**Hand-over after the customer visit: small dome-shaped floor-dusting robot**

The customer moulds small gear drives for toy makers and wants a household product under its own label. The users live in small flats with wood or tile floors. They want dust and hair picked up while they do something else. It wanders about, bumps into things and goes off another way.

**What it must do**
- Dust dry hard floors at 0.15 m/s or more on fresh cells.
- Get away from a wall met head-on within 5 s, unaided.
- Let the user throw the dirt away in half a minute, without tools.
- Run 8 hours on one set of AA cells (LR6, at most 14.5 × 50.5 mm), at 6 V and about 1 W.

**Size and mass**
- Body 180 mm across, with nothing standing out more than 5 mm beyond it.
- At most 70 mm high, to pass under low furniture.
- At most 350 g with cells.

**Rough use**
- A hand leaning on top: 100 N.
- Running into a wall: 55 N on whatever touches first.
- A hard press on the switch: 50 N.
- There are toddlers about, so the cells must not come out without a tool. Reversed cells or a jammed drive must not overheat anything.

**Business**
- 50,000 a year.
- Factory cost up to US$4 without cells. Above that the shop price fails.
- The customer's moulds have room for two side movements at most.
- Assembly is by hand, with simple bench presses. Nobody there can write or test software.

---

## What the brief comes down to

The robot must steer itself for almost no money, on 1 W, with no software. It also weighs only about 3 N, and that weight has to press the cleaning surface down and give the wheels grip.

| Choice | Options | Decision |
|---|---|---|
| Picking up dust | Brush and bin, or a throwaway sheet | Sheet. A brush needs its own drive and a bin needs height and emptying. |
| Turning at walls | Two motors, bump switches and a controller, or one motor in a swivelling turret | Turret. The first needs software and a second motor, against a US$4 limit. |
| Motor position | Upright over the turret, or lying over the cells | Lying. See below. |

## One motor that drives and steers

A vertical drive shaft carries an 8-tooth pinion, which turns a 24-tooth crown gear on a horizontal axle. Two 22 mm tyres are fixed to that axle, 12 mm each side of the shaft. The turret that holds the axle swivels freely on the same shaft. The shaft can therefore roll the wheels or swing the turret, and it does whichever is easier.

With the mass near the middle and about 0.5 N on the sheet, the tyres carry (3.0 − 0.5) × 47/92 ≈ 1.3 N. At a friction of 0.7 they grip with 0.9 N, or 0.45 N each. I estimate the drag at up to 0.25 N.

| What happens | Torque at the drive shaft |
|---|---|
| Rolling on open floor | 0.25 N × 11 mm / 3 = 0.9 mN·m |
| Turret swings: one tyre rolls, the other skids | 0.45 N × 24 mm / 4.27 = 2.5 mN·m |
| Held at a wall, both tyres skid | 0.9 N × 11 mm / 3 = 3.3 mN·m |

The 4.27 is the shaft's turn for one turn of the turret: 1 + 3 × 12/11. On open floor rolling is easiest, so the robot runs on. At a wall swinging is easiest, so the turret comes round until the way is free. The wheels must be locked together: if only one were driven, the turret could swing with no skidding at all.

Swivel friction must stay small. The turret turns on the shaft by a sleeve and touches the frame only with the sleeve's 4 mm end, under a steel shim ring. Greased, that costs 1.3 N × 0.12 × 1.7 mm ≈ 0.3 mN·m.

## Motor and gearing

A 130-size brushed motor gives 0.7 mN·m at 10,000 rpm. Three stages, 32/8 × 50/10 × 24/8, make 60 to 1. The axle turns at 167 rpm and the robot runs at 167 / 60 × π × 22 mm ≈ 0.19 m/s.

At the drive shaft the motor gives 0.7 × 20 × 0.65 = 9.1 mN·m, against the 3.3 needed to skid the tyres. It slips the tyres at a wall and does not stall.

All teeth are module 0.5. Brass runs on acetal at the motor, nylon on acetal at the spur gear, and brass on zinc at the axle, where plastic teeth could break under a leaning hand. The first and last stages are crown gears, because the motor and the axle both lie across the vertical shafts.

## Fitting it under 70 mm

Four AA cells lie side by side in a bay 59.6 × 56.6 mm, behind the turret. The motor lies above them. The gears end 38 mm above the floor, so an upright 25 mm motor over the turret would reach 63 mm. Its front edge would be 55 mm off centre, where the inside of a 70 mm dome is only about 56 mm high. Lying down, the gearbox tops out at 45.1 mm, and a 62 mm dome clears its front end by about 2.5 mm.

Two free idlers of 18 mm stand 47 mm behind the middle, 106 mm apart. The dome wall is 1.7 mm and the base floor 1.6 mm. Walls of 3 mm would add roughly 100 g and break the mass limit.

## Pressing the sheet without losing grip

The sheet is a 1 mm fleece held by nine hook-tape patches. In use the patches stand 0.8 mm off the floor and squeeze the fleece by 0.2 mm. Over 9 × 23 × 12 mm at about 0.2 kPa, that is 0.5 N. The wheels take the rest. The sheet is 185 mm across, so it reaches 2.5 mm past the body.

## Pieces and how they are made

At 50,000 a year moulds pay for themselves, and the customer has the presses.

| Piece | Material | Process and what it asks |
|---|---|---|
| Base | ABS | Moulded; side cores only for lamp and button |
| Dome | ABS | Moulded, then sprayed silver; straight draw |
| Battery door, button cap, turret body | ABS | Moulded; snaps shaped to draw without side movements |
| Gearbox housing and cover | PA6 | Moulded; they form the shaft bearings |
| Spur gear | PA6 | Moulded, ring gate, so no weld line in the hub |
| Pinions | Brass C360 | Hobbed from bar, bored and cut off |
| Axle crown | Zinc | Die-cast, bore reamed |
| Compound gear, idlers, turret cap | Acetal | Moulded; low friction |
| Wheel hubs / tyres | PP / natural rubber | Moulded; tyre stretched over a ridge |
| Drive shaft, axle | C10C steel | Cut, knurled, nickel plated |
| Contacts / springs | Brass C260 / spring steel | Stamped / coiled, nickel plated |
| Switch board | FR4 | Etched and soldered |
| Sheet, patches | Polyester fleece, hook tape | Die cut |

Motor, capacitor, switch, lamp, connectors, cells, plain pins, shim ring, brass insert and screws are bought.

## Supply, switch and wires

A latching switch at the rear is the only control. It is rated 0.5 A and a stalled motor can draw 0.8 A, so it works a transistor. A second transistor blocks reversed cells. A resettable fuse holds 0.25 A and trips by 0.5 A. Ribs in the bay keep a reversed cell's flat end 0.6 mm off the plus contacts.

Six wires run from battery, motor and lamp to plugs of 4, 3 and 2 poles. Each lead uses its plug's outer poles, so a plug in the wrong socket closes no circuit. No wire crosses the swivel. When on, the button lies 0.2 mm inside the body's 180 mm outline, so a wall or chair leg cannot switch the robot off.

## Assembly and service

1. Stretch the tyres on their hubs, then press the crown and both wheels on the axle. Press a pinion on the drive shaft, and pass the shaft up through turret cap and shim ring.
2. Lay the compound gear and its pin in the gearbox housing, pass the shaft up through the housing, press the spur gear on against an anvil, add the motor with its pinion, and close the gearbox. Lay in the axle and snap on the turret body.
3. Fit contacts, idlers, lamp, button and board in the base.
4. Screw in the drive unit, plug in the leads, and screw on the dome from below.
5. Add patches, cells, door and sheet.

The door has a latch and one M2.5 screw in a brass insert, because it is undone at every change of cells. A flat driver through the turret's two slots opens it for clearing hair.

## Check against the brief

| Target | Verdict |
|---|---|
| 0.15 m/s | Met by calculation: 0.19 m/s |
| Dust and hair picked up | To be tested: the sheet is pressed down with only about 0.2 kPa |
| Away from a wall in 5 s | To be tested; the torques favour it |
| Dirt out in half a minute | Met: the sheet peels off |
| 6 V, about 1 W | Met running: 0.14 A × 6 V = 0.84 W. About 1.2 W while turning at a wall |
| 8 hours | To be tested: needs 8 × 0.14 = 1.1 Ah; an alkaline AA holds about 2 Ah at this drain |
| Cells up to 14.5 × 50.5 mm | Met: four take 58 mm of the bay's 59.6 mm; the springs take up the length |
| 180 mm body, 5 mm beyond | Met: sheet 2.5 mm, button 1.3 mm, lamp 1.2 mm |
| 70 mm high | Met: 62 mm |
| 350 g | Not shown yet: I estimate 305 to 325 g, which may leave only 25 g. The masses of all pieces must be added up from their volumes before moulds are ordered |
| 100 N on top | To be tested, at rest and running. While it runs, the shaft's brass pinion sees 130 MPa and bears about 250, see the weak spots. The axle sees 25.5 N × 3.6 mm / 0.785 mm³ = 117 MPa, which is safe: cold-drawn C10C yields at about 300 |
| 55 N at a wall | To be tested: the lamp's glue sees 55 N / 80 mm² = 0.7 MPa |
| 50 N on the switch | To be tested |
| Cells need a tool | Met: door screw |
| Reversed cells, jam | To be tested: stall draws 0.55 A or more, above the fuse's trip |
| Two side movements | Met: two in the base, none elsewhere |
| Hand assembly, no software | Met: press fits, snaps, screws and solder; no controller |
| US$4 | Open, not costed; one motor, no controller and no sensors serve it, but pieces and labour must still be priced at 50,000 a year |

Weak spots:
- **Ride height.** If the front sits 0.3 mm lower, the sheet takes weight from the tyres and the turret may circle on open floor. I estimate that tolerances can add up to 0.27 mm. The patch tape's thickness is the means of tuning.
- **Leaning on it while it runs.** The motor then stalls and puts up to 47 mN·m on the shaft's pinion, about 23 N on one small tooth. With a form factor of 0.3, the tooth sees 23 N / (1.2 mm × 0.5 mm × 0.3) ≈ 130 MPa over the crown's face. Even dry nylon bears only about 80 MPa, so the pinion is brass, which bears about 250. The crown's teeth, 1.05 mm high and about 1.4 mm thick at the root, see 6 × 23 N × 1.05 mm / (1.2 mm × (1.4 mm)²) ≈ 62 MPa. Acetal bears about 65, which would leave nothing over if the gears lose less than the 35% assumed, so the crown is die-cast zinc, which bears about 200. If the gears lost nothing, the tooth would carry 36 N, and pinion and crown would see about 200 and 96 MPa. Before release a running sample must bear 100 N until the fuse trips.

design.py (build123d, millimetres) builds the pieces and their assembly, and ends with product, the parts list, where each made piece names the folder of its shop programs. Part 1 of 2:

FILE: design.py
"""A 180 mm bump-and-go floor duster. The lamp and the drive turret face -y, the button +y."""
import functools
from math import acos, copysign, cos, pi, radians, sin, tan

from build123d import *

# Mouldings
WALL = 1.6
RIB = 1.0
DRAFT = 1.0
FINE_DRAFT = 0.6  # ribs, bosses and bores
LEAD_IN = 0.3
PLAY = 0.2  # between moulded faces that run or slip together
FINE_PLAY = 0.1  # in the greased bores and on the pegs that set the gears' centres
STACK = 0.3  # where the sizes of several pieces add up
ROOT_R = 0.4  # fillet at the foot of bosses

# Body
BODY_R = 90
UNDER = 2  # underside of the base above the floor
FLOOR = UNDER + WALL
SEAM = 12
RIM = 2.1  # wall of the black band
RIM_DRAFT = 1.5
RIM_ROUND = 3
LIP, LIP_H = 0.9, 1.5  # lap joint between base and dome
DOME_H = 50
DOME_WALL = 1.7
DOME_SCREW_R, DOME_SCREW_ANGLES = 77, (27, 90, 150)  # underneath, to each side of the front
DOME_BOSS_Z = 24.5
BOSS_RELIEF_D, BOSS_RELIEF = 9, 0.5  # the wall is thinned round each boss against sink marks
FLOOR_RIB_Z = FLOOR + 3
FLOOR_RIB_ANGLES = (62, 90, 112, 150)
FORK_X, FORK_YS, FORK_TOP = 39, (-32, 8), 11  # forks for the lamp lead

# Tapping screws 2.6 x 10 with their bosses and wells
SCREW_D, SCREW_L, SCREW_HEAD_D, SCREW_HEAD_H = 2.6, 10, 4.9, 2.16
PILOT, SCREW_CLEAR, BOSS_D = 2.1, 2.9, 5.5
WELL_D, WELL_OUT, NEST = 5.6, 8.4, 1.5
HEAD_SEAT = UNDER + 2.4  # heads in the underside lie just inside it

# Sheet and hook tape. The sheet is a lofty fleece of 35 g/m2 and is its own spring: the patches squeeze it onto the floor
# with about 0.2 kPa, so that 0.5 N of the 3 N weight wipes, and the wheels carry the rest.
SHEET_D, SHEET_T, SHEET_HOLE, SHEET_SLOT = 185, 1, 44, (12, 24)
PATCH, PATCH_T, SHEET_SQUEEZE = (23, 12), 1.5, 0.2
SETTLE = 0.15  # in use the body stands so much lower: the wheels take up their play, and the nylon gearbox swells
PATCH_Z = SHEET_T - SHEET_SQUEEZE + SETTLE
PATCH_R, PATCH_ANGLE = 75, 39  # the three at the front
PATCH_SIDE, PATCH_REAR = (61.5, 19), (26, 64.5)

# Idlers
IDLER_X, IDLER_Y = 53, 47
IDLER_D, IDLER_W, IDLER_HUB_L = 18, 7, 12.8
IDLER_WELL = (13.5, 23)
IDLER_PIN_L, PIN_SLOT = 22, 2.6  # the pin is pushed in lengthwise from inside the base
FINGER, FINGER_Y, FINGER_FLARE = (2, 1.1), 1.35, 15  # two spring fingers part by 0.4 each and shut behind it

# Turret, whose wheels reach through the sheet's round hole
TURRET_Y = -45
TURRET_D, TURRET_OPENING, TURRET_WALL = 36, 40, 1.4
HOOK_SLOT, HOOK_Y, HOOK_T, HOOK_CATCH = (7, 2.5), 8.6, 1.6, 0.7  # two snap arms, each beside a slot in the turret's floor
HOOK_LEDGE_Z, HOOK_POCKET = 19, (7.6, 5.4)
GUIDE_Y, GUIDE_H = 10, 2  # ribs that centre the body in the cap
WHEEL_D, WHEEL_W, WHEEL_X, WHEEL_NOTCH = 22, 5, 12, 23.6
AXLE_Z = WHEEL_D / 2
TURRET_CHEEK = WHEEL_X - WHEEL_W / 2 - 2 * PLAY
HUB_D, HUB_RIDGE, HUB_RIDGE_W = 17, 0.6, 1.2
TYRE_STRETCH, TYRE_SHOULDER = 0.3, 1  # the tyre's bore is so much under the hub
CAP_TOP = 22.6
TURRET_GAP = 1.1  # over the cap: free in running, but a knock tips its rim against the gearbox before the drive shaft yields
JOURNAL_D, JOURNAL_Z, JOURNAL_TOP = 4.6, 19.7, 28  # the sleeve by which the turret turns on the drive shaft; its top carries the weight
SHIM = (2.2, 5, 0.3)  # ISO 7089 M2
THRUST_Z = JOURNAL_TOP + SHIM[2]

# Shafts
SHAFT_D, DOWEL_POINT = 2, 0.2
RUN_BORE = SHAFT_D + PLAY
GEAR_BORE = SHAFT_D + FINE_PLAY
PRESS_BORE = SHAFT_D - 0.03  # 1.5% tight: always on a fine straight knurl, whose crests stand only 2.04 across and sink in
METAL_BORE = SHAFT_D - 0.01  # on the same knurl, for the brass pinions and the zinc crown, which give less than plastic
SLIP_BORE = SHAFT_D + 0.05
GEAR_HUB_D = 5
AXLE_L, DRIVE_SHAFT_L, GEAR_PIN_L = 30, 28, 16

# Gears: 32/8 x 50/10 x 24/8 = 60 to 1. The spur stage has a contact ratio of 1.5, and of 1.2 with all its play taken up
MODULE, PRESSURE_ANGLE, BACKLASH, SHIFT = 0.5, 20, 0.1, 0.3
TOOTH_ROOT_R = 0.3 * MODULE
PINION_TEETH, PINION_L, PINION_ADDENDUM = 8, 5, 0.9
COMPOUND_CROWN_TEETH, COMPOUND_TEETH = 32, 10
SPUR_TEETH, SPUR_W = 50, 3
AXLE_CROWN_TEETH = 24
GEAR_WEB = 1.2
CROWN_FACE, CROWN_TOOTH_H = 1.2, 1.05
CROWN_ROOT = MODULE * (PINION_TEETH / 2 + 1.2 + SHIFT)  # from a pinion's axis to the root of its crown
GEAR_CENTRES = MODULE * (COMPOUND_TEETH + SPUR_TEETH) / 2
GEAR_SEAT = 31.1  # top of the gearbox's bosses
GEAR_Z = GEAR_SEAT + FINE_PLAY  # underside of both gear hubs
GEAR_HUB_L = 6.8
SPUR_Z = GEAR_Z + 3
DRIVE_SHAFT_Z = JOURNAL_Z - PLAY - PINION_L
RATIO = COMPOUND_CROWN_TEETH / PINION_TEETH * SPUR_TEETH / COMPOUND_TEETH * AXLE_CROWN_TEETH / PINION_TEETH

# Motor, size 130, with a finely knurled shaft
MOTOR_D, MOTOR_FLATS, MOTOR_L, MOTOR_CAP = 20.1, 15.1, 25, 5
MOTOR_BOSS, MOTOR_BOSS_H, MOTOR_SHAFT_L = 6.1, 1.6, 9
MOTOR_REAR_BOSS, MOTOR_REAR_BOSS_H = 10, 2.3
MOTOR_TAB_X, MOTOR_TAB_L = 6.6, 3
SADDLES = (5, 18)  # behind the motor's front
MOTOR_RPM, MOTOR_RATED, MOTOR_STALL, GEAR_EFFICIENCY = 10000, 0.0007, 0.0036, 0.65  # at its rated torque; N m; N m
MOTOR_Z = GEAR_Z + GEAR_WEB + CROWN_ROOT
MOTOR_PINION_Y = GEAR_CENTRES + MODULE * COMPOUND_CROWN_TEETH / 2 - 1  # this and the next are measured from the turret's axis
MOTOR_Y = MOTOR_PINION_Y + MOTOR_SHAFT_L

# Gearbox, about the turret's axis
CASE_Z = CAP_TOP + TURRET_GAP
CASE_R, CASE_FLANGE_R = 15.5, 23
TOWER_BORE = JOURNAL_D + 2
CASE_END = MOTOR_Y + MOTOR_L + PLAY + WALL
CASE_TOP = MOTOR_Z + MOTOR_FLATS / 2 + 0.8 + WALL
CASE_EAR_X, CASE_SCREW_Y, PEG_D = CASE_R + 4.3, 33, 2
CASE_EARS, CASE_EAR_R = (2 * CASE_EAR_X + BOSS_D + 2, BOSS_D + 2), 2
FOOT_R, FOOT_ANGLES, FOOT_Z = 26.5, (56, 112), 13
GEAR_PIN_Z = CASE_Z + 2.5

# Battery bay for four IEC LR6 (AA) cells
CELL_D, CELL_L, CELL_PITCH, CELL_Z, CRADLE_D = 14.3, 50.3, 14.8, 11.2, 14.6
CONTACT_T, CONTACT_W, CONTACT_H = 0.4, 11.6, 10
DIMPLE_D, DIMPLE_H, COLLAR_H = 3.6, 0.8, 0.8
TAB_W, TAB_L, TAB_SLOT = 3, 2, 1.1  # each contact's tab is folded over the bay's wall
TAG_L, TAG_HOLE_D, TAG_HOLE = 4.6, 1.4, 3  # on the end contacts it is a longer solder tag
SPRING_D, SPRING_WIRE, SPRING_COILS, SPRING_FREE, SPRING_FITTED = 5, 0.5, 4, 7.7, 4.7
COLLAR_D = SPRING_D - 2 * SPRING_WIRE + 0.04
BAY_Y, CRADLE_STEP = 9, 14
BAY_W = 4 * CELL_PITCH + 2 * PLAY
BAY_L = 2 * CONTACT_T + DIMPLE_H + CELL_L + SPRING_FITTED
BAY_ROOF = CELL_Z + CRADLE_D / 2 + 0.4
GROOVE_W, GROOVE_LIP, GROOVE_WALL = 0.6, 1.2, 1.2  # the lips keep a reversed cell off the plus contact
FOLD_Y = BAY_ROOF + WALL - CELL_Z - CONTACT_T  # where a tab's bend starts, above the cells' axis
FOLD_L = pi / 2 * 1.5 * CONTACT_T
# Width, tab, dimples and collars of each contact
BRIDGE_CONTACT = (CONTACT_W + CELL_PITCH, TAB_L, [CELL_PITCH / 2], [-CELL_PITCH / 2])
REAR_BRIDGE_CONTACT = (CONTACT_W + CELL_PITCH, TAB_L, [-CELL_PITCH / 2], [CELL_PITCH / 2])
PLUS_CONTACT = (CONTACT_W, TAG_L, [0], [])
MINUS_CONTACT = (CONTACT_W, TAG_L, [], [0])

# Battery door
DOOR, DOOR_Y, DOOR_R = (65, 62), 8, 2.5
DOOR_FRONT, DOOR_REAR = DOOR_Y - DOOR[1] / 2, DOOR_Y + DOOR[1] / 2
DOOR_TAB_X, DOOR_TAB_W, DOOR_TAB_L = 23, 7, 2.2
DOOR_SCREW = (15, 42)
DOOR_BOSS_GAP = 5.6  # the bay's wall is open where the pocket for the door's boss meets it
DOOR_SCREW_D, DOOR_SCREW_L, DOOR_SCREW_HEAD = 2.5, 6, (5, 2.1)  # ISO 7045, in a brass insert, since it is undone at each change of cells
INSERT_D, INSERT_L, INSERT_HOLE_L = 3.5, 4, 5.5
INSERT_Z = HEAD_SEAT + WALL
LABEL, LABEL_Y, RATING, RATING_Y = (40, 12), 12.5, (28, 12), -6
LATCH_X, LATCH_W, LATCH_RECESS = -14, 8, (9.5, 13)
LATCH_T, LATCH_TOP, LATCH_BEND, LATCH_CATCH = 1.3, 15, 2.05, 0.8  # it lets go at about 5 N
LATCH_Y = DOOR_REAR + 0.9 + LATCH_BEND  # middle of its U
LEDGE_Y, LEDGE_Z = DOOR_REAR + 5.6, 6.2  # what the latch catches on
THUMB_Y, THUMB_GROOVE, THUMB_PITCH = 31, (1.4, 9), 2.4
TAB_MARK, TAB_MARK_Y, MARK_DEPTH = (8, 1.5), -18, 0.4

# Lamp, button and switch board
LAMP_Z, LAMP_D, LAMP_PROUD = 7.8, 5, 1.2
LAMP_L, LAMP_FLANGE_D, LAMP_FLANGE_T, LAMP_LEG_L, LAMP_PITCH = 8.6, 5.8, 1, 4, 2.5  # T-1 3/4
LAMP_Y = -BODY_R - LAMP_PROUD + LAMP_L
BUTTON_Z, BUTTON_D, BUTTON_L = LAMP_Z, 6.8, 7.2  # at the rear
BUTTON_HOLE = BUTTON_D + 2 * STACK
BUTTON_SOCKET, BUTTON_EARS = 1.6, (9.6, 3)
SWITCH_W, SWITCH_H, SWITCH_OUT, SWITCH_STEM, SWITCH_TRAVEL, SWITCH_LOCK = 8.5, 8.2, 12.5, 3.3, 2.5, 1.5
BUTTON_PROUD = SWITCH_LOCK - PLAY  # switched on, it lies inside the band, where no wall or chair leg can press it
SWITCH_PIN, SWITCH_ROW, SWITCH_HOLE = 2.5, 5, 0.9
BOARD_W, BOARD_H, BOARD_T = 44, 20, 1.6
BOARD_Y = BODY_R + BUTTON_PROUD - BUTTON_L + BUTTON_SOCKET - SWITCH_OUT - BOARD_T  # its back
BOARD_EDGE = FLOOR + BOARD_H - BUTTON_Z  # its top edge, above the switch
BOARD_POST_Z = 17
SOCKET_XS = {"battery": 12, "motor": 0, "lamp": -13}  # JST PH, on the board
POLES = {"battery": 4, "motor": 3, "lamp": 2}  # each lead has a size of its own and uses the outer poles, so that no wrong plug closes a circuit
SOCKET, SOCKET_PITCH, SOCKET_MOUTH, SOCKET_HOLE = (3.9, 6, 4.8), 2, 6.25, 0.75  # widths without the span of the poles
PLUG, PLUG_GRIP, PLUG_IN = (2.6, 6.85, 3.4), 3.8, 4.85
WIRE_D = 1  # 26 AWG


def lean(height, draft=FINE_DRAFT):
    return abs(height) * tan(radians(draft))


def both_sides(radius, angles, y=0):
    """Spots at these angles to each side of the front."""
    return [(side * radius * sin(radians(a)), y - radius * cos(radians(a))) for a in angles for side in (-1, 1)]


def pole_span(lead):
    return (POLES[lead] - 1) * SOCKET_PITCH


DOME_SCREWS = both_sides(DOME_SCREW_R, DOME_SCREW_ANGLES)
FEET = both_sides(FOOT_R, FOOT_ANGLES)
BASE_FEET = both_sides(FOOT_R, FOOT_ANGLES, TURRET_Y)
CASE_SCREWS = [(side * CASE_EAR_X, CASE_SCREW_Y) for side in (-1, 1)]
CASE_PEGS = [(side * CASE_EAR_X, 0) for side in (-1, 1)]  # abreast of the drive shaft
HOOK_SLOTS = [(0, side * (HOOK_Y - HOOK_SLOT[1] / 2)) for side in (-1, 1)]
HOOK_POCKETS = [(0, side * HOOK_Y) for side in (-1, 1)]
HOOK_NECK = HOOK_Y - lean(HOOK_LEDGE_Z + PLAY - UNDER)  # an arm's inner face under its barb
IDLERS = [(side * IDLER_X, IDLER_Y) for side in (-1, 1)]
LANES = [(k - 1.5) * CELL_PITCH for k in range(4)]
BAY_FRONT, BAY_REAR = BAY_Y - BAY_L / 2, BAY_Y + BAY_L / 2
TAB_SLOTS = [*[(side * CELL_PITCH, BAY_FRONT + TAB_SLOT / 2) for side in (-1, 1)], *[(x, BAY_REAR - TAB_SLOT / 2) for x in (LANES[0], 0, LANES[3])]]
CRADLES = [(0, BAY_Y + side * CRADLE_STEP) for side in (-1, 1)]
PATCHES = [
    *[Rot(0, 0, a) * Pos(0, -PATCH_R) for a in (-PATCH_ANGLE, 0, PATCH_ANGLE)],
    *[Pos(side * PATCH_SIDE[0], end * PATCH_SIDE[1]) for side in (-1, 1) for end in (-1, 1)],
    *[Pos(side * PATCH_REAR[0], PATCH_REAR[1]) * Rot(0, 0, 90) for side in (-1, 1)],
]
CENTRE = [(0, 0)]
ON_BASE = (Align.CENTER, Align.CENTER, Align.MIN)
CUT = Mode.SUBTRACT


# Features that the mouldings share. Each works on the part that is being built.

def taper(sketch, z0, z1, draft=0, mode=Mode.ADD):
    """Extrudes a plan from z0 to z1; it narrows on the way by the draft."""
    faces = [Pos(0, 0, z0) * f for f in sketch.faces()]
    extrude([f if f.normal_at().Z * (z1 - z0) > 0 else -f for f in faces], abs(z1 - z0), taper=draft, mode=mode)


def pads(spots, width, length, z0, z1, draft=0, radius=0, mode=Mode.ADD):
    """Rectangular pads or pockets, of that size at z0."""
    with BuildSketch() as plan:
        with Locations(*spots):
            if radius:
                RectangleRounded(width, length, radius)
            else:
                Rectangle(width, length)
    taper(plan.sketch, z0, z1, draft, mode)


def turned(spots, profile, mode=Mode.ADD):
    """Round features, from their (radius, z) outline; a third number rounds that corner."""
    with BuildSketch(Plane.XZ) as half:
        Polygon(*[corner[:2] for corner in profile], align=None)
        for r, z, radius in (corner for corner in profile if len(corner) > 2):
            fillet(half.vertices().sort_by_distance((r, z))[0], radius)
    solid = revolve(half.sketch, Axis.Z, mode=Mode.PRIVATE)
    with Locations(*spots):
        add(solid, mode=mode)


def posts(spots, diameter, root, tip, draft=FINE_DRAFT, mode=Mode.ADD):
    """Drafted round posts, of that diameter at the tip."""
    turned(spots, [(0, root), (diameter / 2 + lean(tip - root, draft), root), (diameter / 2, tip), (0, tip)], mode)


def filleted_posts(spots, diameter, root, tip, draft=FINE_DRAFT):
    """Posts that stand on a floor with a fillet; the tip has a lead-in."""
    way, r = (1 if tip > root else -1), diameter / 2
    foot = r + lean(tip - root, draft)
    skirt = foot + ROOT_R + 0.02
    turned(spots, [(0, root - way * PLAY), (skirt, root - way * PLAY), (skirt, root), (foot, root, ROOT_R), (r, tip - way * LEAD_IN), (r - LEAD_IN, tip), (0, tip)])


def bores(spots, diameter, mouth, end, draft=0, through=False):
    """Cored holes with a lead-in at the mouth, and at the far end of a through hole."""
    r, lead = diameter / 2, LEAD_IN if end > mouth else -LEAD_IN
    far = [(r, end - lead), (r + LEAD_IN, end)] if through else [(r - lean(end - mouth, draft), end)]
    turned(spots, [(0, mouth), (r + LEAD_IN, mouth), (r, mouth + lead), *far, (0, end)], CUT)


def across(profile, x, width, mode=Mode.ADD):
    """A (y, z) outline drawn across a width about x."""
    with BuildSketch(Plane.YZ.offset(x)) as side:
        Polygon(*profile, align=None)
    extrude(side.sketch, width / 2, both=True, mode=mode)


def ribs(lines, z0, z1):
    with BuildSketch() as plan:
        for a, b in lines:
            run = Vector(*b) - Vector(*a)
            with Locations(Plane(Vector(*a) + run / 2, x_dir=run, z_dir=(0, 0, 1)).location):
                Rectangle(run.length, RIB + 2 * lean(z1 - z0))
    taper(plan.sketch, z0, z1, FINE_DRAFT)


def screw_bosses(spots, root, face, depth):
    """Bosses with the pilot hole of a 2.6 tapping screw."""
    way = 1 if face > root else -1
    filleted_posts(spots, BOSS_D, root, face)
    bores(spots, PILOT, face, face - way * depth, FINE_DRAFT)


def screw_wells(spots, mouth, seat, nest=NEST, play=PLAY):
    """Wells for screw heads; beyond the seat, a socket takes the other piece's boss."""
    way = 1 if seat > mouth else -1
    face, top = seat + way * WALL, seat + way * (WALL + nest)
    r = WELL_D / 2
    posts(spots, WELL_OUT, mouth, top, DRAFT)
    turned(spots, [(0, mouth), (r + lean(seat - mouth, DRAFT), mouth), (r, seat), (SCREW_CLEAR / 2, seat), (SCREW_CLEAR / 2, face), (0, face)], CUT)
    if nest:
        bores(spots, BOSS_D + play, top, face)


# Body

def dome_solid(inset):
    """The dome's outer form, or that form so far inside."""
    with BuildPart() as solid:
        with BuildSketch(Plane.YZ):
            with Locations((0, SEAM)):
                Ellipse(BODY_R - inset, DOME_H - inset)
                Rectangle(BODY_R, DOME_H, align=(Align.MIN, Align.MIN), mode=Mode.INTERSECT)
        revolve(axis=Axis.Z)
    return solid.part


def make_dome():
    top = SEAM + DOME_H
    with BuildPart() as fittings:
        screw_bosses(DOME_SCREWS, top, DOME_BOSS_Z, DOME_H / 2)
        ribs(zip(both_sides(DOME_SCREW_R + 2, DOME_SCREW_ANGLES), both_sides(BODY_R, DOME_SCREW_ANGLES)), SEAM + DOME_H / 2, DOME_BOSS_Z + NEST + 1)
        ribs([((x, BOARD_Y - 3), (x, BODY_R)) for x in (3 - BOARD_W / 2, BOARD_W / 2 - 3)], top - 20, FLOOR + BOARD_H + STACK)  # keep the board in its slots
        add(dome_solid(DOME_WALL / 2), mode=Mode.INTERSECT)
    with BuildPart() as reliefs:
        posts(DOME_SCREWS, BOSS_RELIEF_D, DOME_BOSS_Z, top)
        add(dome_solid(DOME_WALL - BOSS_RELIEF), mode=Mode.INTERSECT)
    with BuildPart() as dome:
        add(dome_solid(0))
        add(dome_solid(DOME_WALL), mode=CUT)
        add(reliefs.part, mode=CUT)
        posts(CENTRE, 2 * (BODY_R - RIM + LIP + PLAY), SEAM, SEAM + LIP_H + PLAY, mode=CUT)  # rebate for the base's lip
        add(fittings.part)
    return dome.part


def idler_hood(grow):
    """The room round an idler, or that room with a wall on it."""
    width, length = IDLER_WELL
    with BuildPart() as hood:
        pads(CENTRE, width + 2 * grow, length + 2 * grow, UNDER, IDLER_D + 1.5 + grow, DRAFT)
        fillet(hood.edges().group_by(Axis.Z)[-1].filter_by(Axis.X), IDLER_D / 2 + grow)
    return hood.part


def bay_room():
    """The room for the cells: cradles under its roof, and T-ribs that make the contacts' grooves."""
    grow = 2 * lean(BAY_ROOF - FLOOR)
    stem = CELL_PITCH - CONTACT_W - 2 * PLAY
    with BuildPart() as cradles:
        pads(CRADLES, BAY_W + 2, RIB + 0.2, BAY_ROOF, CELL_Z + 3, FINE_DRAFT)
        with Locations(*[(x, BAY_Y, CELL_Z) for x in LANES]):
            Cylinder(CRADLE_D / 2, BAY_L, rotation=(90, 0, 0), mode=CUT)
    with BuildPart() as room:
        pads([(0, BAY_Y)], BAY_W + grow, BAY_L + grow, FLOOR, BAY_ROOF, FINE_DRAFT)
        add(cradles.part, mode=CUT)
        for wall, inward, steps in ((BAY_FRONT, 1, (-2, 0, 2)), (BAY_REAR, -1, (-2, -1, 1, 2))):
            stems = [(k * CELL_PITCH, wall) for k in steps]
            pads(stems, stem, 2 * GROOVE_W + 1, BAY_ROOF, FLOOR, FINE_DRAFT, mode=CUT)
            pads(stems, stem + 2 * GROOVE_LIP, 2 * GROOVE_W + 1, BAY_ROOF, CELL_Z + CONTACT_H / 2, FINE_DRAFT, mode=CUT)  # stops
            pads([(x, y + inward * (GROOVE_W + GROOVE_WALL / 2)) for x, y in stems], stem + 2 * GROOVE_LIP, GROOVE_WALL, BAY_ROOF, FLOOR, FINE_DRAFT, mode=CUT)
    return room.part


def pin_seats():
    """Notches in an idler well's walls, open below and without undercut; their crowns carry the weight"""
    r = (SHAFT_D + FINE_PLAY) / 2
    middle = (IDLER_D + SHAFT_D) / 2 - r
    with BuildPart() as seats:
        across([(-PIN_SLOT / 2, UNDER), (PIN_SLOT / 2, UNDER), (r, middle), (-r, middle)], 0, IDLER_PIN_L)
        with Locations((0, 0, middle)):
            Cylinder(r, IDLER_PIN_L, rotation=(0, 90, 0))
        add(idler_hood(WALL), mode=Mode.INTERSECT)
    return seats.part


def pin_keepers():
    """Beside an idler's hood: a ledge under each end of its pin, a stop at the outer end (+x) and the fingers at the inner one"""
    wall, end, top = IDLER_WELL[0] / 2 + WALL, IDLER_PIN_L / 2 + PLAY, IDLER_D / 2 + WALL
    ledge_z = (IDLER_D - SHAFT_D) / 2 - FINE_PLAY
    with BuildPart() as keepers:
        pads([(side * (wall + 0.8), 0) for side in (-1, 1)], 2, RIB + PLAY, FLOOR, ledge_z, FINE_DRAFT)
        chamfer(keepers.edges().group_by(Axis.Z)[-1].filter_by(Axis.Y), LEAD_IN)
        pads([(end + WALL / 2, 0)], WALL, 2 * PIN_SLOT, FLOOR, top, FINE_DRAFT)
        pads([Pos(-end - FINGER[0] / 2, side * FINGER_Y) * Rot(0, 0, -side * FINGER_FLARE) for side in (-1, 1)], *FINGER, FLOOR, top, FINE_DRAFT)
    return keepers.part


@functools.cache
def base_pockets():
    """All that is open toward the floor: bay, door rebate, latch recess, turret well and idler wells."""
    seats = pin_seats()
    with BuildPart() as pockets:
        add(bay_room())
        pads([(0, DOOR_Y)], DOOR[0] + 2 * PLAY, DOOR[1] + 2 * PLAY, UNDER, FLOOR, radius=DOOR_R + PLAY)
        pads([(side * DOOR_TAB_X, DOOR_FRONT - PLAY + 2.5) for side in (-1, 1)], DOOR_TAB_W + 1, 5, FLOOR, LEDGE_Z)
        posts([DOOR_SCREW], WELL_OUT + 3 * PLAY, UNDER, HEAD_SEAT + WALL, DRAFT)
        pads([(DOOR_SCREW[0], (BAY_REAR + DOOR_SCREW[1]) / 2)], DOOR_BOSS_GAP, DOOR_SCREW[1] - BAY_REAR, FLOOR, HEAD_SEAT + WALL, FINE_DRAFT)
        pads([(LATCH_X, DOOR_REAR + LATCH_RECESS[1] / 2)], *LATCH_RECESS, UNDER, LEDGE_Z - WALL)
        posts([(0, TURRET_Y)], TURRET_OPENING - 2 * lean(CASE_Z - UNDER), UNDER, CASE_Z)
        with Locations(*IDLERS):
            add(idler_hood(0))
            add(seats)
    return pockets.part


def rim_holes(reach=3):
    """The lamp's seat (T-1 3/4) and the button's hole."""
    with BuildPart() as holes:
        with BuildSketch(Plane.XZ.offset(-LAMP_Y + LAMP_FLANGE_T)):
            with Locations((0, LAMP_Z)):
                Circle((LAMP_D + PLAY) / 2)
        extrude(amount=LAMP_L + reach)
        with BuildSketch(Plane.XZ.offset(-BODY_R - reach)):
            with Locations((0, BUTTON_Z)):
                Circle(BUTTON_HOLE / 2)
        extrude(amount=reach + 2 * RIM)
    return holes.part


def make_base():
    inside, lip = BODY_R - RIM, BODY_R - RIM + LIP
    foot = lean(SEAM - UNDER, RIM_DRAFT)
    bay_out = 2 * (WALL + lean(BAY_ROOF - FLOOR))
    keepers = pin_keepers()
    with BuildPart() as base:
        with BuildSketch(Plane.XZ) as pan:
            Polygon((0, UNDER), (BODY_R - foot, UNDER), (BODY_R, SEAM), (lip, SEAM), (lip, SEAM + LIP_H - LEAD_IN), (lip - LEAD_IN, SEAM + LIP_H),
                    (inside, SEAM + LIP_H), (inside - foot, FLOOR), (0, FLOOR), align=None)
            fillet(pan.vertices().sort_by_distance((BODY_R, UNDER))[0], RIM_ROUND)
            fillet(pan.vertices().sort_by_distance((inside, FLOOR))[0], RIM_ROUND - RIM)
        revolve(axis=Axis.Z)

        # Ribs that keep the floor flat
        ribs(zip(both_sides(20, FLOOR_RIB_ANGLES), both_sides(inside + 0.5, FLOOR_RIB_ANGLES)), FLOOR, FLOOR_RIB_Z)
        ribs(zip(both_sides(10, FOOT_ANGLES, TURRET_Y), DOME_SCREWS[:2] + BASE_FEET[2:]), FLOOR, FLOOR_RIB_Z)

        # Walls round the bay, the turret and the idlers
        pads([(0, DOOR_Y)], DOOR[0] + 2 * (PLAY + WALL), DOOR[1] + 2 * (PLAY + WALL), FLOOR, FLOOR + WALL, radius=DOOR_R + WALL)
        pads([(0, BAY_Y)], BAY_W + bay_out, BAY_L + bay_out, FLOOR, BAY_ROOF + WALL, FINE_DRAFT, radius=1.5)
        pads([(0, TURRET_Y + CASE_END - 5)], 2 * CASE_R - 4, RIB + 0.2, BAY_ROOF + WALL, CASE_Z)  # rest for the motor's end of the gearbox
        pads([(LATCH_X, DOOR_REAR + LATCH_RECESS[1] / 2)], LATCH_RECESS[0] + 2 * WALL, LATCH_RECESS[1] + 2 * WALL, FLOOR, LEDGE_Z)
        posts([DOOR_SCREW], WELL_OUT + 3 * PLAY + 2 * WALL, FLOOR, HEAD_SEAT + 2 * WALL, DRAFT)
        posts([DOOR_SCREW], 2 * INSERT_D, INSERT_Z, INSERT_Z + INSERT_HOLE_L + WALL)
        posts([(0, TURRET_Y)], TURRET_OPENING + 2 * (WALL - lean(CASE_Z - UNDER)), FLOOR, CASE_Z - PLAY)
        with Locations(*[Pos(x, y) * Rot(0, 0, 0 if x > 0 else 180) for x, y in IDLERS]):
            add(idler_hood(WALL))
            add(keepers)

        # Seats of the drive unit, the board, the lamp and its lead
        screw_bosses(BASE_FEET, FLOOR, FOOT_Z, FOOT_Z - FLOOR)
        slot = [(0, BOARD_Y + BOARD_T / 2)]
        pads([(side * BOARD_W / 2, BOARD_Y + BOARD_T / 2) for side in (-1, 1)], 4, 5.4, FLOOR, BOARD_POST_Z, FINE_DRAFT)
        flare = STACK + 2 * lean(BOARD_POST_Z - FLOOR)
        pads(slot, BOARD_W + flare, BOARD_T + flare, BOARD_POST_Z, FLOOR, FINE_DRAFT, mode=CUT)
        pads(slot, BOARD_W + flare + 2 * LEAD_IN, BOARD_T + flare + 2 * LEAD_IN, BOARD_POST_Z, BOARD_POST_Z - 1, 25, mode=CUT)
        pads([(0, BOARD_Y + BOARD_T + SWITCH_H / 2 + PLAY)], SWITCH_W + 1, SWITCH_H + 2 * PLAY, FLOOR, FLOOR - 0.3, mode=CUT)
        with BuildSketch(Plane.XZ.offset(-LAMP_Y + LAMP_FLANGE_T)) as sleeve:
            with Locations((0, FLOOR)):
                Trapezoid(LAMP_D + 3, SEAM - 0.4 - FLOOR, 90 - DRAFT, align=(Align.CENTER, Align.MIN))
            fillet(sleeve.vertices().group_by(Axis.Y)[-1], 3.5)
        extrude(amount=inside + 0.5 + LAMP_Y - LAMP_FLANGE_T)
        pads([(FORK_X + side * (WIRE_D + 1.2), y) for side in (-1, 1) for y in FORK_YS], 2, 3, FLOOR, FORK_TOP, FINE_DRAFT)

        # Openings
        screw_wells(DOME_SCREWS, UNDER, DOME_BOSS_Z - WALL, play=2 * PLAY)
        add(base_pockets(), mode=CUT)
        add(rim_holes(), mode=CUT)
        bores([DOOR_SCREW], INSERT_D, INSERT_Z, INSERT_Z + INSERT_HOLE_L)
        pads([(side * DOOR_TAB_X, DOOR_FRONT - 1.5) for side in (-1, 1)], DOOR_TAB_W + 1, 4, FLOOR, LEDGE_Z, mode=CUT)
        pads([(LATCH_X, (DOOR_REAR + PLAY + LEDGE_Y) / 2)], LATCH_RECESS[0] - PLAY, LEDGE_Y - DOOR_REAR - PLAY, UNDER, LEDGE_Z, mode=CUT)
        pads(TAB_SLOTS, TAB_W + 2 * STACK, TAB_SLOT, BAY_ROOF, BAY_ROOF + WALL, mode=CUT)
        pads(TAB_SLOTS, TAB_W + 2 * (STACK + CONTACT_T), TAB_SLOT + 2 * CONTACT_T, BAY_ROOF + WALL, BAY_ROOF + WALL - CONTACT_T, 45, mode=CUT)  # room for the folds
        pads(PATCHES, PATCH[0] + 0.6, PATCH[1] + 0.6, UNDER, PATCH_Z + PATCH_T, radius=1, mode=CUT)
    return base.part


def latch_outline():
    """The door's U-spring from the side: the inner leg, the crown, the outer leg with its barb and thumb tab. The legs meet before they are overstrained."""
    root, tab, crown = DOOR_REAR + 0.75, LEDGE_Y - LEAD_IN, LATCH_TOP - LATCH_BEND
    front, back, barb = LATCH_Y - LATCH_BEND, LATCH_Y + LATCH_BEND, LEDGE_Y + LATCH_CATCH
    with BuildSketch(Plane.YZ.offset(LATCH_X)) as side:
        with BuildLine():
            outer = Polyline((back, crown), (back + 0.1, LEDGE_Z + 3), (barb, LEDGE_Z + 0.6), (barb, LEDGE_Z + PLAY),
                             (tab, LEDGE_Z + PLAY), (tab - 0.1, UNDER + PLAY), (tab - 0.1 - LATCH_T, UNDER + PLAY), (back - LATCH_T, crown))
            ThreePointArc(outer @ 1, (LATCH_Y, LATCH_TOP - LATCH_T), (front + LATCH_T, crown))
            inner = Polyline((front + LATCH_T, crown), (root + LATCH_T, UNDER), (DOOR_REAR - 1, UNDER), (DOOR_REAR - 1, FLOOR), (root, FLOOR), (front, crown))
            ThreePointArc(inner @ 1, (LATCH_Y, LATCH_TOP), outer @ 0)
        make_face()
    return side.sketch


def make_battery_door():
    tip, under, top = DOOR_FRONT - DOOR_TAB_L, FLOOR + PLAY, FLOOR + PLAY + 1.5
    with BuildPart() as latch:
        extrude(latch_outline(), LATCH_W, both=True)
        pads([(LATCH_X, DOOR_REAR)], LATCH_W, 30, UNDER, LATCH_TOP + 1, DRAFT, mode=Mode.INTERSECT)
    with BuildPart() as door:
        pads([(0, DOOR_Y)], *DOOR, UNDER, FLOOR, radius=DOOR_R)
        chamfer(door.edges().group_by(Axis.Z)[0], LEAD_IN)
        add(latch.part)
        screw_wells([DOOR_SCREW], UNDER, HEAD_SEAT, nest=0)
        for side in (-1, 1):  # tabs that hook over the base's floor
            across([(DOOR_FRONT + 4, FLOOR), (DOOR_FRONT + 1, top), (tip, top), (tip, under + LEAD_IN), (DOOR_FRONT - 0.8, under), (DOOR_FRONT, under), (DOOR_FRONT, FLOOR)],
                   side * DOOR_TAB_X, DOOR_TAB_W)
        pads(CRADLES, BAY_W - 6, RIB, FLOOR, CELL_Z - CRADLE_D / 2)  # hold the cells up
        pads([(0, LABEL_Y)], *LABEL, UNDER, UNDER + MARK_DEPTH, radius=1, mode=CUT)
        pads([(0, RATING_Y)], *RATING, UNDER, UNDER + MARK_DEPTH / 2, radius=1, mode=CUT)
        pads([(LATCH_X + (k - 1.5) * THUMB_PITCH, THUMB_Y) for k in range(4)], *THUMB_GROOVE, UNDER, UNDER + MARK_DEPTH, mode=CUT)
        pads([(side * DOOR_TAB_X, TAB_MARK_Y) for side in (-1, 1)], *TAB_MARK, UNDER, UNDER + MARK_DEPTH, mode=CUT)
    return door.part


def make_button_cap():
    with BuildPart() as cap:
        posts(CENTRE, BUTTON_D - 2 * lean(BUTTON_L), 0, BUTTON_L)
        fillet(cap.edges().group_by(Axis.Z)[-1], 0.6)
        pads(CENTRE, *BUTTON_EARS, 0, RIB, radius=0.5)  # keep it captive behind the band
        turned(CENTRE, [(0, BUTTON_L), (1.7, BUTTON_L), (1.2, BUTTON_L - 0.3), (0, BUTTON_L - 0.3)], CUT)  # dimple
        pads(CENTRE, SWITCH_STEM - 0.06, SWITCH_STEM - 0.06, 0, BUTTON_SOCKET, mode=CUT)  # grips the switch's stem
        pads(CENTRE, SWITCH_STEM + 0.5, SWITCH_STEM + 0.5, 0, LEAD_IN, 45, mode=CUT)
        posts(CENTRE, 2.4, BUTTON_SOCKET, BUTTON_L - WALL, mode=CUT)
    return cap.part


def make_sheet():
    with BuildPart() as sheet:
        with BuildSketch():
            Circle(SHEET_D / 2)
            with Locations((0, TURRET_Y)):
                Circle(SHEET_HOLE / 2, mode=CUT)
            with Locations(*IDLERS):
                RectangleRounded(*SHEET_SLOT, 1, mode=CUT)
        extrude(amount=SHEET_T)
    return sheet.part


def make_patch():
    with BuildPart() as patch:
        pads(CENTRE, *PATCH, 0, PATCH_T, radius=1)
    return patch.part


def make_idler():
    r, half, hub, web = IDLER_D / 2, IDLER_W / 2, GEAR_HUB_D / 2, WALL / 2
    with BuildPart() as idler:
        with BuildSketch(Plane.XZ) as section:
            with BuildLine():
                side = Polyline((r - 0.5, half), (r - WALL, half), (r - WALL - 0.2, web), (hub + 0.2, web), (hub, IDLER_HUB_L / 2), (0, IDLER_HUB_L / 2), (0, 0))
                mirror(side, Plane.XZ)
                ThreePointArc((r - 0.5, half), (r, 0), (r - 0.5, -half))  # crowned tread
            make_face()
            fillet(section.vertices().filter_by(lambda v: abs(abs(v.Y) - web) < 0.01), ROOT_R)
        revolve(axis=Axis.Z)
        bores(CENTRE, GEAR_BORE + 2 * lean(IDLER_HUB_L), -IDLER_HUB_L / 2, IDLER_HUB_L / 2, FINE_DRAFT)
    return idler.part


# Gears

def involute(angle):
    return tan(angle) - angle


def half_tooth(teeth, shift, radius):
    """Half the angle that an involute tooth fills at this radius."""
    alpha = radians(PRESSURE_ANGLE)
    base = MODULE * teeth / 2 * cos(alpha)
    thickness = MODULE * (pi / 2 + 2 * shift * tan(alpha)) - BACKLASH / 2
    return thickness / (MODULE * teeth) + involute(alpha) - involute(acos(min(base / radius, 1)))


def spur_outline(teeth, shift, addendum=1):
    """An involute wheel with a tooth on +y."""
    pitch = MODULE * teeth / 2
    root, tip = pitch + MODULE * (shift - 1.25), pitch + MODULE * (shift + addendum)
    base = pitch * cos(radians(PRESSURE_ANGLE))
    start = base if base > root + TOOTH_ROOT_R else root

    def spot(k, side, radius):
        angle = pi / 2 + 2 * pi * k / teeth + side * half_tooth(teeth, shift, radius)
        return radius * cos(angle), radius * sin(angle)

    with BuildLine() as tooth:
        for side in (-1, 1):
            ThreePointArc(*[spot(0, side, r) for r in (start, (start + tip) / 2, tip)])
            if start > root:
                Line(spot(0, side, root), spot(0, side, start))
        Line(spot(0, -1, tip), spot(0, 1, tip))
        Line(spot(0, 1, root), spot(1, -1, root))
    with BuildSketch() as wheel:
        make_face([Rot(0, 0, 360 * k / teeth) * edge for k in range(teeth) for edge in tooth.edges()])
        fillet(wheel.vertices().filter_by(lambda v: v.center().length < root + 0.01), TOOTH_ROOT_R)
    return wheel.sketch


def crown_wheel(teeth):
    """A face gear for the 8-tooth pinion, on z = 0 with a tooth on +y. Each section of a tooth is the rack that the pinion rolls on there."""
    inner = MODULE * teeth / 2
    base = MODULE * PINION_TEETH / 2 * cos(radians(PRESSURE_ANGLE))
    with BuildPart() as tooth:
        for radius in (inner, inner + CROWN_FACE / 2, inner + CROWN_FACE):
            rolling = radius * PINION_TEETH / teeth
            slope = tan(acos(base / rolling))
            half = rolling * (pi / PINION_TEETH - half_tooth(PINION_TEETH, SHIFT, rolling)) - BACKLASH / 2
            foot = min(half + (CROWN_ROOT - rolling) * slope, pi * inner / teeth - 0.05)
            top = max(half + (CROWN_ROOT - CROWN_TOOTH_H - rolling) * slope, 0.04)
            with BuildSketch(Plane.XZ.offset(-radius)):
                Polygon((-foot, GEAR_WEB), (foot, GEAR_WEB), (top, GEAR_WEB + CROWN_TOOTH_H), (-top, GEAR_WEB + CROWN_TOOTH_H), align=None)
        loft(ruled=True)
    with BuildPart() as crown:
        Cylinder(inner + CROWN_FACE + 0.1, GEAR_WEB, align=ON_BASE)
        with PolarLocations(0, teeth):
            add(tooth.part)
    return crown.part


def make_pinion():
    with BuildPart() as pinion:
        taper(spur_outline(PINION_TEETH, SHIFT, PINION_ADDENDUM), 0, PINION_L)
        turned(CENTRE, [(0, 0), (METAL_BORE / 2 + 0.15, 0), (METAL_BORE / 2, LEAD_IN), (METAL_BORE / 2, PINION_L), (0, PINION_L)], CUT)
    return pinion.part


def make_compound_gear():
    with BuildPart() as gear:
        add(crown_wheel(COMPOUND_CROWN_TEETH))
        taper(spur_outline(COMPOUND_TEETH, SHIFT), GEAR_WEB, GEAR_HUB_L)
        bores(CENTRE, GEAR_BORE, GEAR_HUB_L, 0)
    return gear.part


def make_spur_gear():
    low = SPUR_Z - GEAR_Z
    rim, hub, dish = MODULE * SPUR_TEETH / 2 - 2.2, GEAR_HUB_D / 2, (SPUR_W - GEAR_WEB) / 2
    with BuildPart() as gear:
        taper(spur_outline(SPUR_TEETH, -SHIFT), low, low + SPUR_W)
        posts(CENTRE, 2 * rim, low, low + dish, 5, CUT)
        posts(CENTRE, 2 * rim, low + SPUR_W, low + SPUR_W - dish, 5, CUT)
        posts(CENTRE, 2 * hub, low + SPUR_W / 2, 0)
        posts(CENTRE, 2 * hub, low + SPUR_W / 2, GEAR_HUB_L)
        bores(CENTRE, PRESS_BORE, 0, GEAR_HUB_L)
    return gear.part


def make_axle_crown():
    back = TURRET_CHEEK - TURRET_WALL - CROWN_ROOT - GEAR_WEB - PLAY / 2  # its hub takes the tooth thrust to the turret's cheek; the press sets this play
    with BuildPart() as gear:
        add(crown_wheel(AXLE_CROWN_TEETH))
        posts(CENTRE, GEAR_HUB_D, 0, -back)
        posts(CENTRE, GEAR_HUB_D, GEAR_WEB, GEAR_WEB + CROWN_TOOTH_H)
        bores(CENTRE, METAL_BORE, GEAR_WEB + CROWN_TOOTH_H, -back)
    return gear.part


def pin(length, point=LEAD_IN):
    with BuildPart() as rod:
        Cylinder(SHAFT_D / 2, length, align=ON_BASE)
        chamfer(rod.edges().filter_by(GeomType.CIRCLE), point)
    return rod.part


def make_drive_shaft():
    """The turret's kingpin too. Knurled under its pinion and its spur gear; the crests pass through its bearings."""
    return pin(DRIVE_SHAFT_L)


def make_axle():
    """Knurled under its crown and both wheels."""
    return pin(AXLE_L)


# Turret, about its own axis

def wheel_notches(length, end, stop, inset=0):
    flare = inset + lean(end - AXLE_Z)
    pads([(side * (TURRET_CHEEK + 10), 0) for side in (-1, 1)], 20 + 2 * flare, length + 2 * flare, end, stop, FINE_DRAFT, mode=CUT)


def turret_drum(end, inset, notch=WHEEL_NOTCH):
    """A drum with a notch of that length for each wheel, from the axle's height to one end, or that form so far inside."""
    end += inset if end < AXLE_Z else -inset
    with BuildPart() as drum:
        posts(CENTRE, TURRET_D - 2 * (inset + lean(end - AXLE_Z)), AXLE_Z, end)
        wheel_notches(notch, end, AXLE_Z, inset)
        fillet(drum.edges().filter_by(lambda e: e.bounding_box().size.Z > 1), 0.5 if inset else 1)
    return drum.part


def axle_bearing():
    with BuildPart() as bearing:
        with Locations((0, 0, AXLE_Z)):
            Cylinder(RUN_BORE / 2, 2 * TURRET_CHEEK + 1, rotation=(0, 90, 0))
    return bearing.part


def make_turret_body():
    floor, catch, top = UNDER + TURRET_WALL, HOOK_LEDGE_Z + PLAY, CAP_TOP - 2 * PLAY
    nose, back = HOOK_NECK - PLAY / 2 - HOOK_CATCH, HOOK_Y + HOOK_T
    cheek, end = TURRET_CHEEK - TURRET_WALL, TURRET_D / 2 - TURRET_WALL
    with BuildPart() as hook:  # a flat driver through the slot levers it off the ledge
        across([(HOOK_Y, UNDER), (HOOK_NECK, catch), (nose, catch), (nose, catch + 0.5), (HOOK_NECK + 0.2, top), (back - lean(top - UNDER, RIM_DRAFT), top), (back, UNDER)], 0, 2 * HOOK_SLOT[0])
        pads([(0, HOOK_Y)], HOOK_SLOT[0], 4 * HOOK_T, UNDER, CAP_TOP, FINE_DRAFT, mode=Mode.INTERSECT)
    with BuildPart() as guides:
        ribs([((x * (cheek - 1.7), y * GUIDE_Y), (x * TURRET_CHEEK, y * GUIDE_Y)) for x in (-1, 1) for y in (-1, 1)], floor, AXLE_Z + GUIDE_H)
        ribs([((0, y * (end - 1.7)), (0, y * TURRET_D / 2)) for y in (-1, 1)], floor, AXLE_Z + GUIDE_H)
        add(turret_drum(UNDER, TURRET_WALL / 2) + turret_drum(CAP_TOP, TURRET_WALL + PLAY / 2, TURRET_D), mode=Mode.INTERSECT)
        chamfer(guides.edges().group_by(Axis.Z)[-1], LEAD_IN)
    with BuildPart() as body:
        add(turret_drum(UNDER, 0))
        fillet(body.edges().group_by(Axis.Z)[0], 0.6)
        add(turret_drum(UNDER, TURRET_WALL), mode=CUT)
        add(axle_bearing(), mode=CUT)
        add(guides.part)
        pads(HOOK_SLOTS, *HOOK_SLOT, UNDER, floor, FINE_DRAFT, mode=CUT)
        with PolarLocations(0, 2):
            add(hook.part)
    return body.part


def make_turret_cap():
    roof, ledge = CAP_TOP - TURRET_WALL, HOOK_LEDGE_Z - GEAR_WEB
    width, length = (size - 2 * lean(CAP_TOP - HOOK_LEDGE_Z) for size in HOOK_POCKET)
    window = HOOK_Y + length / 2 - HOOK_NECK + PLAY / 2
    with BuildPart() as cap:
        add(turret_drum(CAP_TOP, 0))
        wheel_notches(TURRET_D, CAP_TOP, AXLE_Z + TURRET_WALL)  # leaves a flange that shuts the body
        add(turret_drum(CAP_TOP, TURRET_WALL, TURRET_D), mode=CUT)
        add(axle_bearing(), mode=CUT)
        pads(HOOK_POCKETS, *[size + 2 * GEAR_WEB for size in HOOK_POCKET], roof, ledge, FINE_DRAFT, radius=1)  # sunk ledges for the body's snap arms
        pads(HOOK_POCKETS, *HOOK_POCKET, CAP_TOP, HOOK_LEDGE_Z, FINE_DRAFT, mode=CUT)
        pads([(0, side * (HOOK_Y + (length - window) / 2)) for side in (-1, 1)], width, window, HOOK_LEDGE_Z, ledge, mode=CUT)
        filleted_posts(CENTRE, JOURNAL_D, CAP_TOP, JOURNAL_TOP)
        filleted_posts(CENTRE, JOURNAL_D, roof, JOURNAL_Z)  # lifted off the floor, the turret hangs here on the pinion
        bores(CENTRE, GEAR_BORE, JOURNAL_Z, JOURNAL_TOP, through=True)
    return cap.part


def hub_rim():
    """The face on which the tyre sits, with the ridge that keeps it on."""
    r, half, ridge = HUB_D / 2, WHEEL_W / 2, HUB_RIDGE_W / 2
    return [(r, -half), (r, -ridge - HUB_RIDGE), (r + HUB_RIDGE, -ridge), (r + HUB_RIDGE, ridge), (r, ridge + HUB_RIDGE), (r, half)]


def make_wheel_hub():
    half, boss, web, rim = WHEEL_W / 2, GEAR_HUB_D / 2, WALL / 2, HUB_D / 2 - 1.3
    side = [(rim, half), (rim - 0.1, web, ROOT_R), (boss + 0.1, web, ROOT_R), (boss, half + PLAY), (0, half + PLAY)]
    with BuildPart() as hub:
        turned(CENTRE, [*hub_rim(), *side, *[(r, -z, *radius) for r, z, *radius in reversed(side)]])
        bores(CENTRE, PRESS_BORE, -half - PLAY, half + PLAY)
    return hub.part


def make_tyre():
    """Its bore is drawn free; the hub stretches it by 2%, and it grows by as much as the axle settles in its bearings."""
    r, half = WHEEL_D / 2, WHEEL_W / 2
    with BuildPart() as tyre:
        turned(CENTRE, [*[(bore - TYRE_STRETCH / 2, z) for bore, z in hub_rim()], (r, half, TYRE_SHOULDER), (r, -half, TYRE_SHOULDER)])
    return tyre.part


# Gearbox, about the turret's axis

def case_plan(inset):
    with BuildSketch() as plan:
        with Locations((0, inset - CASE_R)):
            Rectangle(2 * (CASE_R - inset), CASE_END + CASE_R - 2 * inset, align=(Align.CENTER, Align.MIN))
        fillet(plan.vertices().group_by(Axis.Y)[-1], 3 - inset)
        split(bisect_by=Plane.XZ, keep=Keep.BOTTOM)
        Circle(CASE_R - inset)
    return plan.sketch


def motor_plan(diameter, plane):
    with BuildSketch(plane) as outline:
        Circle(diameter / 2)
        Rectangle(diameter + 1, MOTOR_FLATS + diameter - MOTOR_D, mode=Mode.INTERSECT)
    return outline.sketch


def terminal_window(way, mode=Mode.ADD):
    pads([(0, CASE_END)], 2 * MOTOR_TAB_X + 4, 2 * WALL + 1.5, MOTOR_Z, MOTOR_Z + way * (MOTOR_REAR_BOSS / 2 + STACK), 5, mode=mode)


def motor_seat(plate):
    """A bulkhead that centres the motor's boss, two saddles that hold its can by the flats, and a window for its terminals."""
    inside = 2 * (CASE_R - WALL / 2)
    pads([(0, MOTOR_Y - WALL / 2)], inside, WALL, plate, MOTOR_Z, FINE_DRAFT)
    pads([(0, MOTOR_Y + y) for y in SADDLES], inside, RIB + PLAY, plate, MOTOR_Z, FINE_DRAFT)
    extrude(motor_plan(MOTOR_D, Plane((0, MOTOR_Y + 1, MOTOR_Z), x_dir=(1, 0, 0), z_dir=(0, 1, 0))), MOTOR_L - 2, mode=CUT)
    with Locations((0, MOTOR_Y, MOTOR_Z)):
        Cylinder(MOTOR_BOSS / 2 + 0.05, 2 * WALL + 1, rotation=(90, 0, 0), mode=CUT)
    terminal_window(1 if plate > MOTOR_Z else -1, CUT)

def make_gearbox_housing():
    plate = CASE_Z + WALL
    with BuildPart() as housing:
        taper(case_plan(0), plate, MOTOR_Z, FINE_DRAFT)
        taper(case_plan(WALL - lean(MOTOR_Z - plate)), MOTOR_Z, plate, FINE_DRAFT, CUT)
        with BuildSketch() as floor:  # its round flange shuts the turret well
            add(case_plan(0))
            Circle(CASE_FLANGE_R)
            for x, y in FEET:
                with Locations(Plane((x, y, 0), x_dir=(x, y, 0), z_dir=(0, 0, 1)).location * Pos(-4, 0)):
                    SlotCenterToCenter(8, WELL_OUT + 1)
            with Locations((0, CASE_SCREW_Y)):
                RectangleRounded(*CASE_EARS, CASE_EAR_R)
        taper(floor.sketch, CASE_Z, plate)
        motor_seat(plate)
        ribs([((copysign(CASE_R - WALL / 2, x), y), (x, y)) for x, y in CASE_SCREWS + CASE_PEGS], plate, MOTOR_Z - 1)
        screw_bosses(CASE_SCREWS, plate, MOTOR_Z, MOTOR_Z - plate)
        filleted_posts(CASE_PEGS, PEG_D + 2.6, plate, MOTOR_Z)
        bores(CASE_PEGS, PEG_D + FINE_PLAY, MOTOR_Z, plate + 1, FINE_DRAFT)
        screw_wells(FEET, plate, FOOT_Z + WALL)
        # The drive shaft's lower bearing, on a hollow tower that stands clear of the turret's sleeve and rests on the shim ring
        filleted_posts(CENTRE, TOWER_BORE + 2 * WALL, plate, THRUST_Z + WALL)
        filleted_posts(CENTRE, GEAR_HUB_D, THRUST_Z + WALL, GEAR_SEAT)
        bores(CENTRE, TOWER_BORE, CASE_Z, THRUST_Z, FINE_DRAFT)
        bores(CENTRE, GEAR_BORE, THRUST_Z, GEAR_SEAT, through=True)
        filleted_posts([(0, GEAR_CENTRES)], GEAR_HUB_D, plate, GEAR_SEAT)
        filleted_posts([(0, GEAR_CENTRES + MODULE * COMPOUND_CROWN_TEETH / 2)], PEG_D, plate, GEAR_SEAT)  # backs the crown under the motor's pinion
        bores([(0, GEAR_CENTRES)], SLIP_BORE, GEAR_SEAT, GEAR_PIN_Z)
    return housing.part


def make_gearbox_cover():
    plate, bush_face = CASE_TOP - WALL, GEAR_Z + GEAR_HUB_L + STACK
    with BuildPart() as cover:
        taper(case_plan(lean(MOTOR_Z - CASE_Z - WALL)), MOTOR_Z, CASE_TOP, DRAFT)
        fillet(cover.edges().group_by(Axis.Z)[-1], 1.5)
        pads([(0, 0), (0, CASE_SCREW_Y)], *CASE_EARS, MOTOR_Z, MOTOR_Z + WALL, radius=CASE_EAR_R)
        taper(case_plan(WALL - lean(MOTOR_Z - CASE_Z - WALL)), MOTOR_Z, plate, FINE_DRAFT, CUT)
        motor_seat(plate)
        filleted_posts([(0, 0), (0, GEAR_CENTRES)], GEAR_HUB_D, plate, bush_face)
        bores(CENTRE, GEAR_BORE, bush_face, plate)  # the drive shaft's upper bearing
        bores([(0, GEAR_CENTRES)], SLIP_BORE, bush_face, GEAR_PIN_Z + GEAR_PIN_L + PLAY)  # traps the pin
        r = PEG_D / 2
        turned(CASE_PEGS, [(0, MOTOR_Z), (r, MOTOR_Z), (r, MOTOR_Z - 2), (r - LEAD_IN, MOTOR_Z - 2.5), (0, MOTOR_Z - 2.5)])
        posts(CASE_SCREWS, SCREW_CLEAR, MOTOR_Z, MOTOR_Z + WALL, 0, CUT)
    return cover.part


# Battery contacts: the origin on their back at the cells' height, +y toward the bay's roof

def contact_outline(width, tab):
    """Corners (x, y, radius) of a plate with its tab, before the tab is folded."""
    half, top = width / 2, CONTACT_H / 2
    edge = [(half, -top, 0.5), (half, top, 0.5), (TAB_W / 2, top, 0.4), (TAB_W / 2, along_tab(tab), 1)]
    return edge + [(-x, y, r) for x, y, r in reversed(edge)]


def along_tab(reach):
    """Where a spot that lies so far behind the plate once the tab is folded lies in the flat."""
    return FOLD_Y + FOLD_L + reach - CONTACT_T


def contact_blank(width, tab, dimples, collars):
    """Dimples meet the cells' plus caps; collars carry the springs for their minus ends."""
    corners = contact_outline(width, tab)
    top, t = DIMPLE_D / 2, CONTACT_T
    with BuildPart() as plate:
        with BuildSketch() as blank:
            Polygon(*[(x, y) for x, y, _ in corners], align=None)
            for x, y, radius in corners:
                fillet(blank.vertices().sort_by_distance((x, y))[0], radius)
            if tab == TAG_L:
                with Locations((0, along_tab(TAG_HOLE))):
                    Circle(TAG_HOLE_D / 2, mode=CUT)
        extrude(amount=t)
        for x in dimples:
            turned([(x, 0)], [(0, t), (top + DIMPLE_H, t), (top, t + DIMPLE_H), (0, t + DIMPLE_H)])
            turned([(x, 0)], [(0, 0), (top + DIMPLE_H, 0), (top, DIMPLE_H), (0, DIMPLE_H)], CUT)
        for x in collars:
            posts([(x, 0)], COLLAR_D, t, t + COLLAR_H, 0)
            posts([(x, 0)], COLLAR_D - t, 0, t + COLLAR_H, 0, CUT)
    return plate.part


def folded(blank):
    """The contact as fitted, its tab folded back over the bay's wall."""
    fold = Axis((0, FOLD_Y, -CONTACT_T), (-1, 0, 0))
    with BuildPart() as contact:
        add(blank)
        tip = split(bisect_by=Plane.XZ.offset(-FOLD_Y - FOLD_L), keep=Keep.BOTTOM, mode=Mode.PRIVATE)
        split(bisect_by=Plane.XZ.offset(-FOLD_Y), keep=Keep.TOP)
        revolve(contact.faces().sort_by(Axis.Y)[-1], fold, 90)
        add(tip.translate((0, -FOLD_L, 0)).rotate(fold, 90))
    return contact.part


def make_bridge_contact():
    return folded(contact_blank(*BRIDGE_CONTACT))


def make_rear_bridge_contact():
    return folded(contact_blank(*REAR_BRIDGE_CONTACT))


def make_plus_contact():
    return folded(contact_blank(*PLUS_CONTACT))


def make_minus_contact():
    return folded(contact_blank(*MINUS_CONTACT))


def make_contact_spring():
    with BuildPart() as spring:
        Cylinder(SPRING_D / 2, SPRING_FITTED, align=ON_BASE)
        Cylinder(SPRING_D / 2 - SPRING_WIRE, SPRING_FITTED, align=ON_BASE, mode=CUT)
    return spring.part


def make_switch_board():
    """The origin is under the switch."""
    with BuildPart() as board:
        with BuildSketch():
            with Locations((0, BOARD_EDGE - BOARD_H / 2)):
                Rectangle(BOARD_W, BOARD_H)
            with GridLocations(SWITCH_PIN, SWITCH_ROW, 3, 2):
                Circle(SWITCH_HOLE / 2, mode=CUT)
            for lead, x in SOCKET_XS.items():
                with Locations((x, BOARD_EDGE - SOCKET_MOUTH)), GridLocations(SOCKET_PITCH, 0, POLES[lead], 1):
                    Circle(SOCKET_HOLE / 2, mode=CUT)
        extrude(amount=BOARD_T)
    return board.part


# Bought parts

def make_motor():
    with BuildPart() as motor:
        extrude(motor_plan(MOTOR_D, Plane.XY), MOTOR_CAP - MOTOR_L)
        fillet(motor.faces().sort_by(Axis.Z)[-1].edges(), 0.9)
        extrude(motor_plan(MOTOR_D - 1, Plane.XY.offset(MOTOR_CAP - MOTOR_L)), -MOTOR_CAP)  # plastic end cap
        posts(CENTRE, MOTOR_BOSS, 0, MOTOR_BOSS_H, 0)
        posts(CENTRE, MOTOR_REAR_BOSS, -MOTOR_L, -MOTOR_L - MOTOR_REAR_BOSS_H, 0)
        posts(CENTRE, SHAFT_D + 0.04, -2.6, MOTOR_BOSS_H, 0, CUT)
        pads([(side * MOTOR_TAB_X, 0) for side in (-1, 1)], 0.4, 2, -MOTOR_L, -MOTOR_L - MOTOR_TAB_L)
    return motor.part


def make_motor_shaft():
    with BuildPart() as shaft:
        posts(CENTRE, SHAFT_D, -2.5, MOTOR_SHAFT_L, 0)
        chamfer(shaft.edges().group_by(Axis.Z)[-1], 0.2)
    return shaft.part


def make_capacitor():
    """A ceramic disc whose legs, along -z, lie against the inner sides of the motor's terminals."""
    leg = 0.25
    with BuildPart() as capacitor:
        with Locations((0, 0, 5)):
            Cylinder(2.5, 2.4, rotation=(90, 0, 0))
        fillet(capacitor.edges().filter_by(GeomType.CIRCLE), 0.9)
        for side in (-1, 1):
            x = side * (MOTOR_TAB_X - 0.2 - leg)
            with BuildLine():
                path = FilletPolyline((x, 0, -1.2), (x, 0, 1.2), (side * 1.2, 0, 2.2), (side * 1.2, 0, 4), radius=0.6)
            with BuildSketch(Plane(path @ 0, z_dir=path % 0)):
                Circle(leg)
            sweep()
    return capacitor.part


def make_switch():
    with BuildPart() as body:
        pads(CENTRE, SWITCH_W, SWITCH_W, 0, SWITCH_H)
        chamfer(body.faces().sort_by(Axis.Z)[-1].edges(), 0.3)
        pads(CENTRE, SWITCH_STEM + 0.2, SWITCH_STEM + 0.2, SWITCH_H, SWITCH_H - 1.5, mode=CUT)
        pads(CENTRE, SWITCH_STEM + 1.2, SWITCH_STEM + 1.2, SWITCH_H - 0.7, SWITCH_H - 1.8 - SWITCH_TRAVEL, mode=CUT)
        with GridLocations(SWITCH_PIN, SWITCH_ROW, 3, 2), Locations((0, 0, -1.25)):
            Box(0.6, 0.3, 4.5)
    return body.part


def make_switch_stem():
    with BuildPart() as stem:
        pads(CENTRE, SWITCH_STEM + 1, SWITCH_STEM + 1, SWITCH_H - 1.75, SWITCH_H - 0.75)
        pads(CENTRE, SWITCH_STEM, SWITCH_STEM, SWITCH_H - 0.75, SWITCH_OUT)
        chamfer(stem.faces().sort_by(Axis.Z)[-1].edges(), 0.3)
    return stem.part
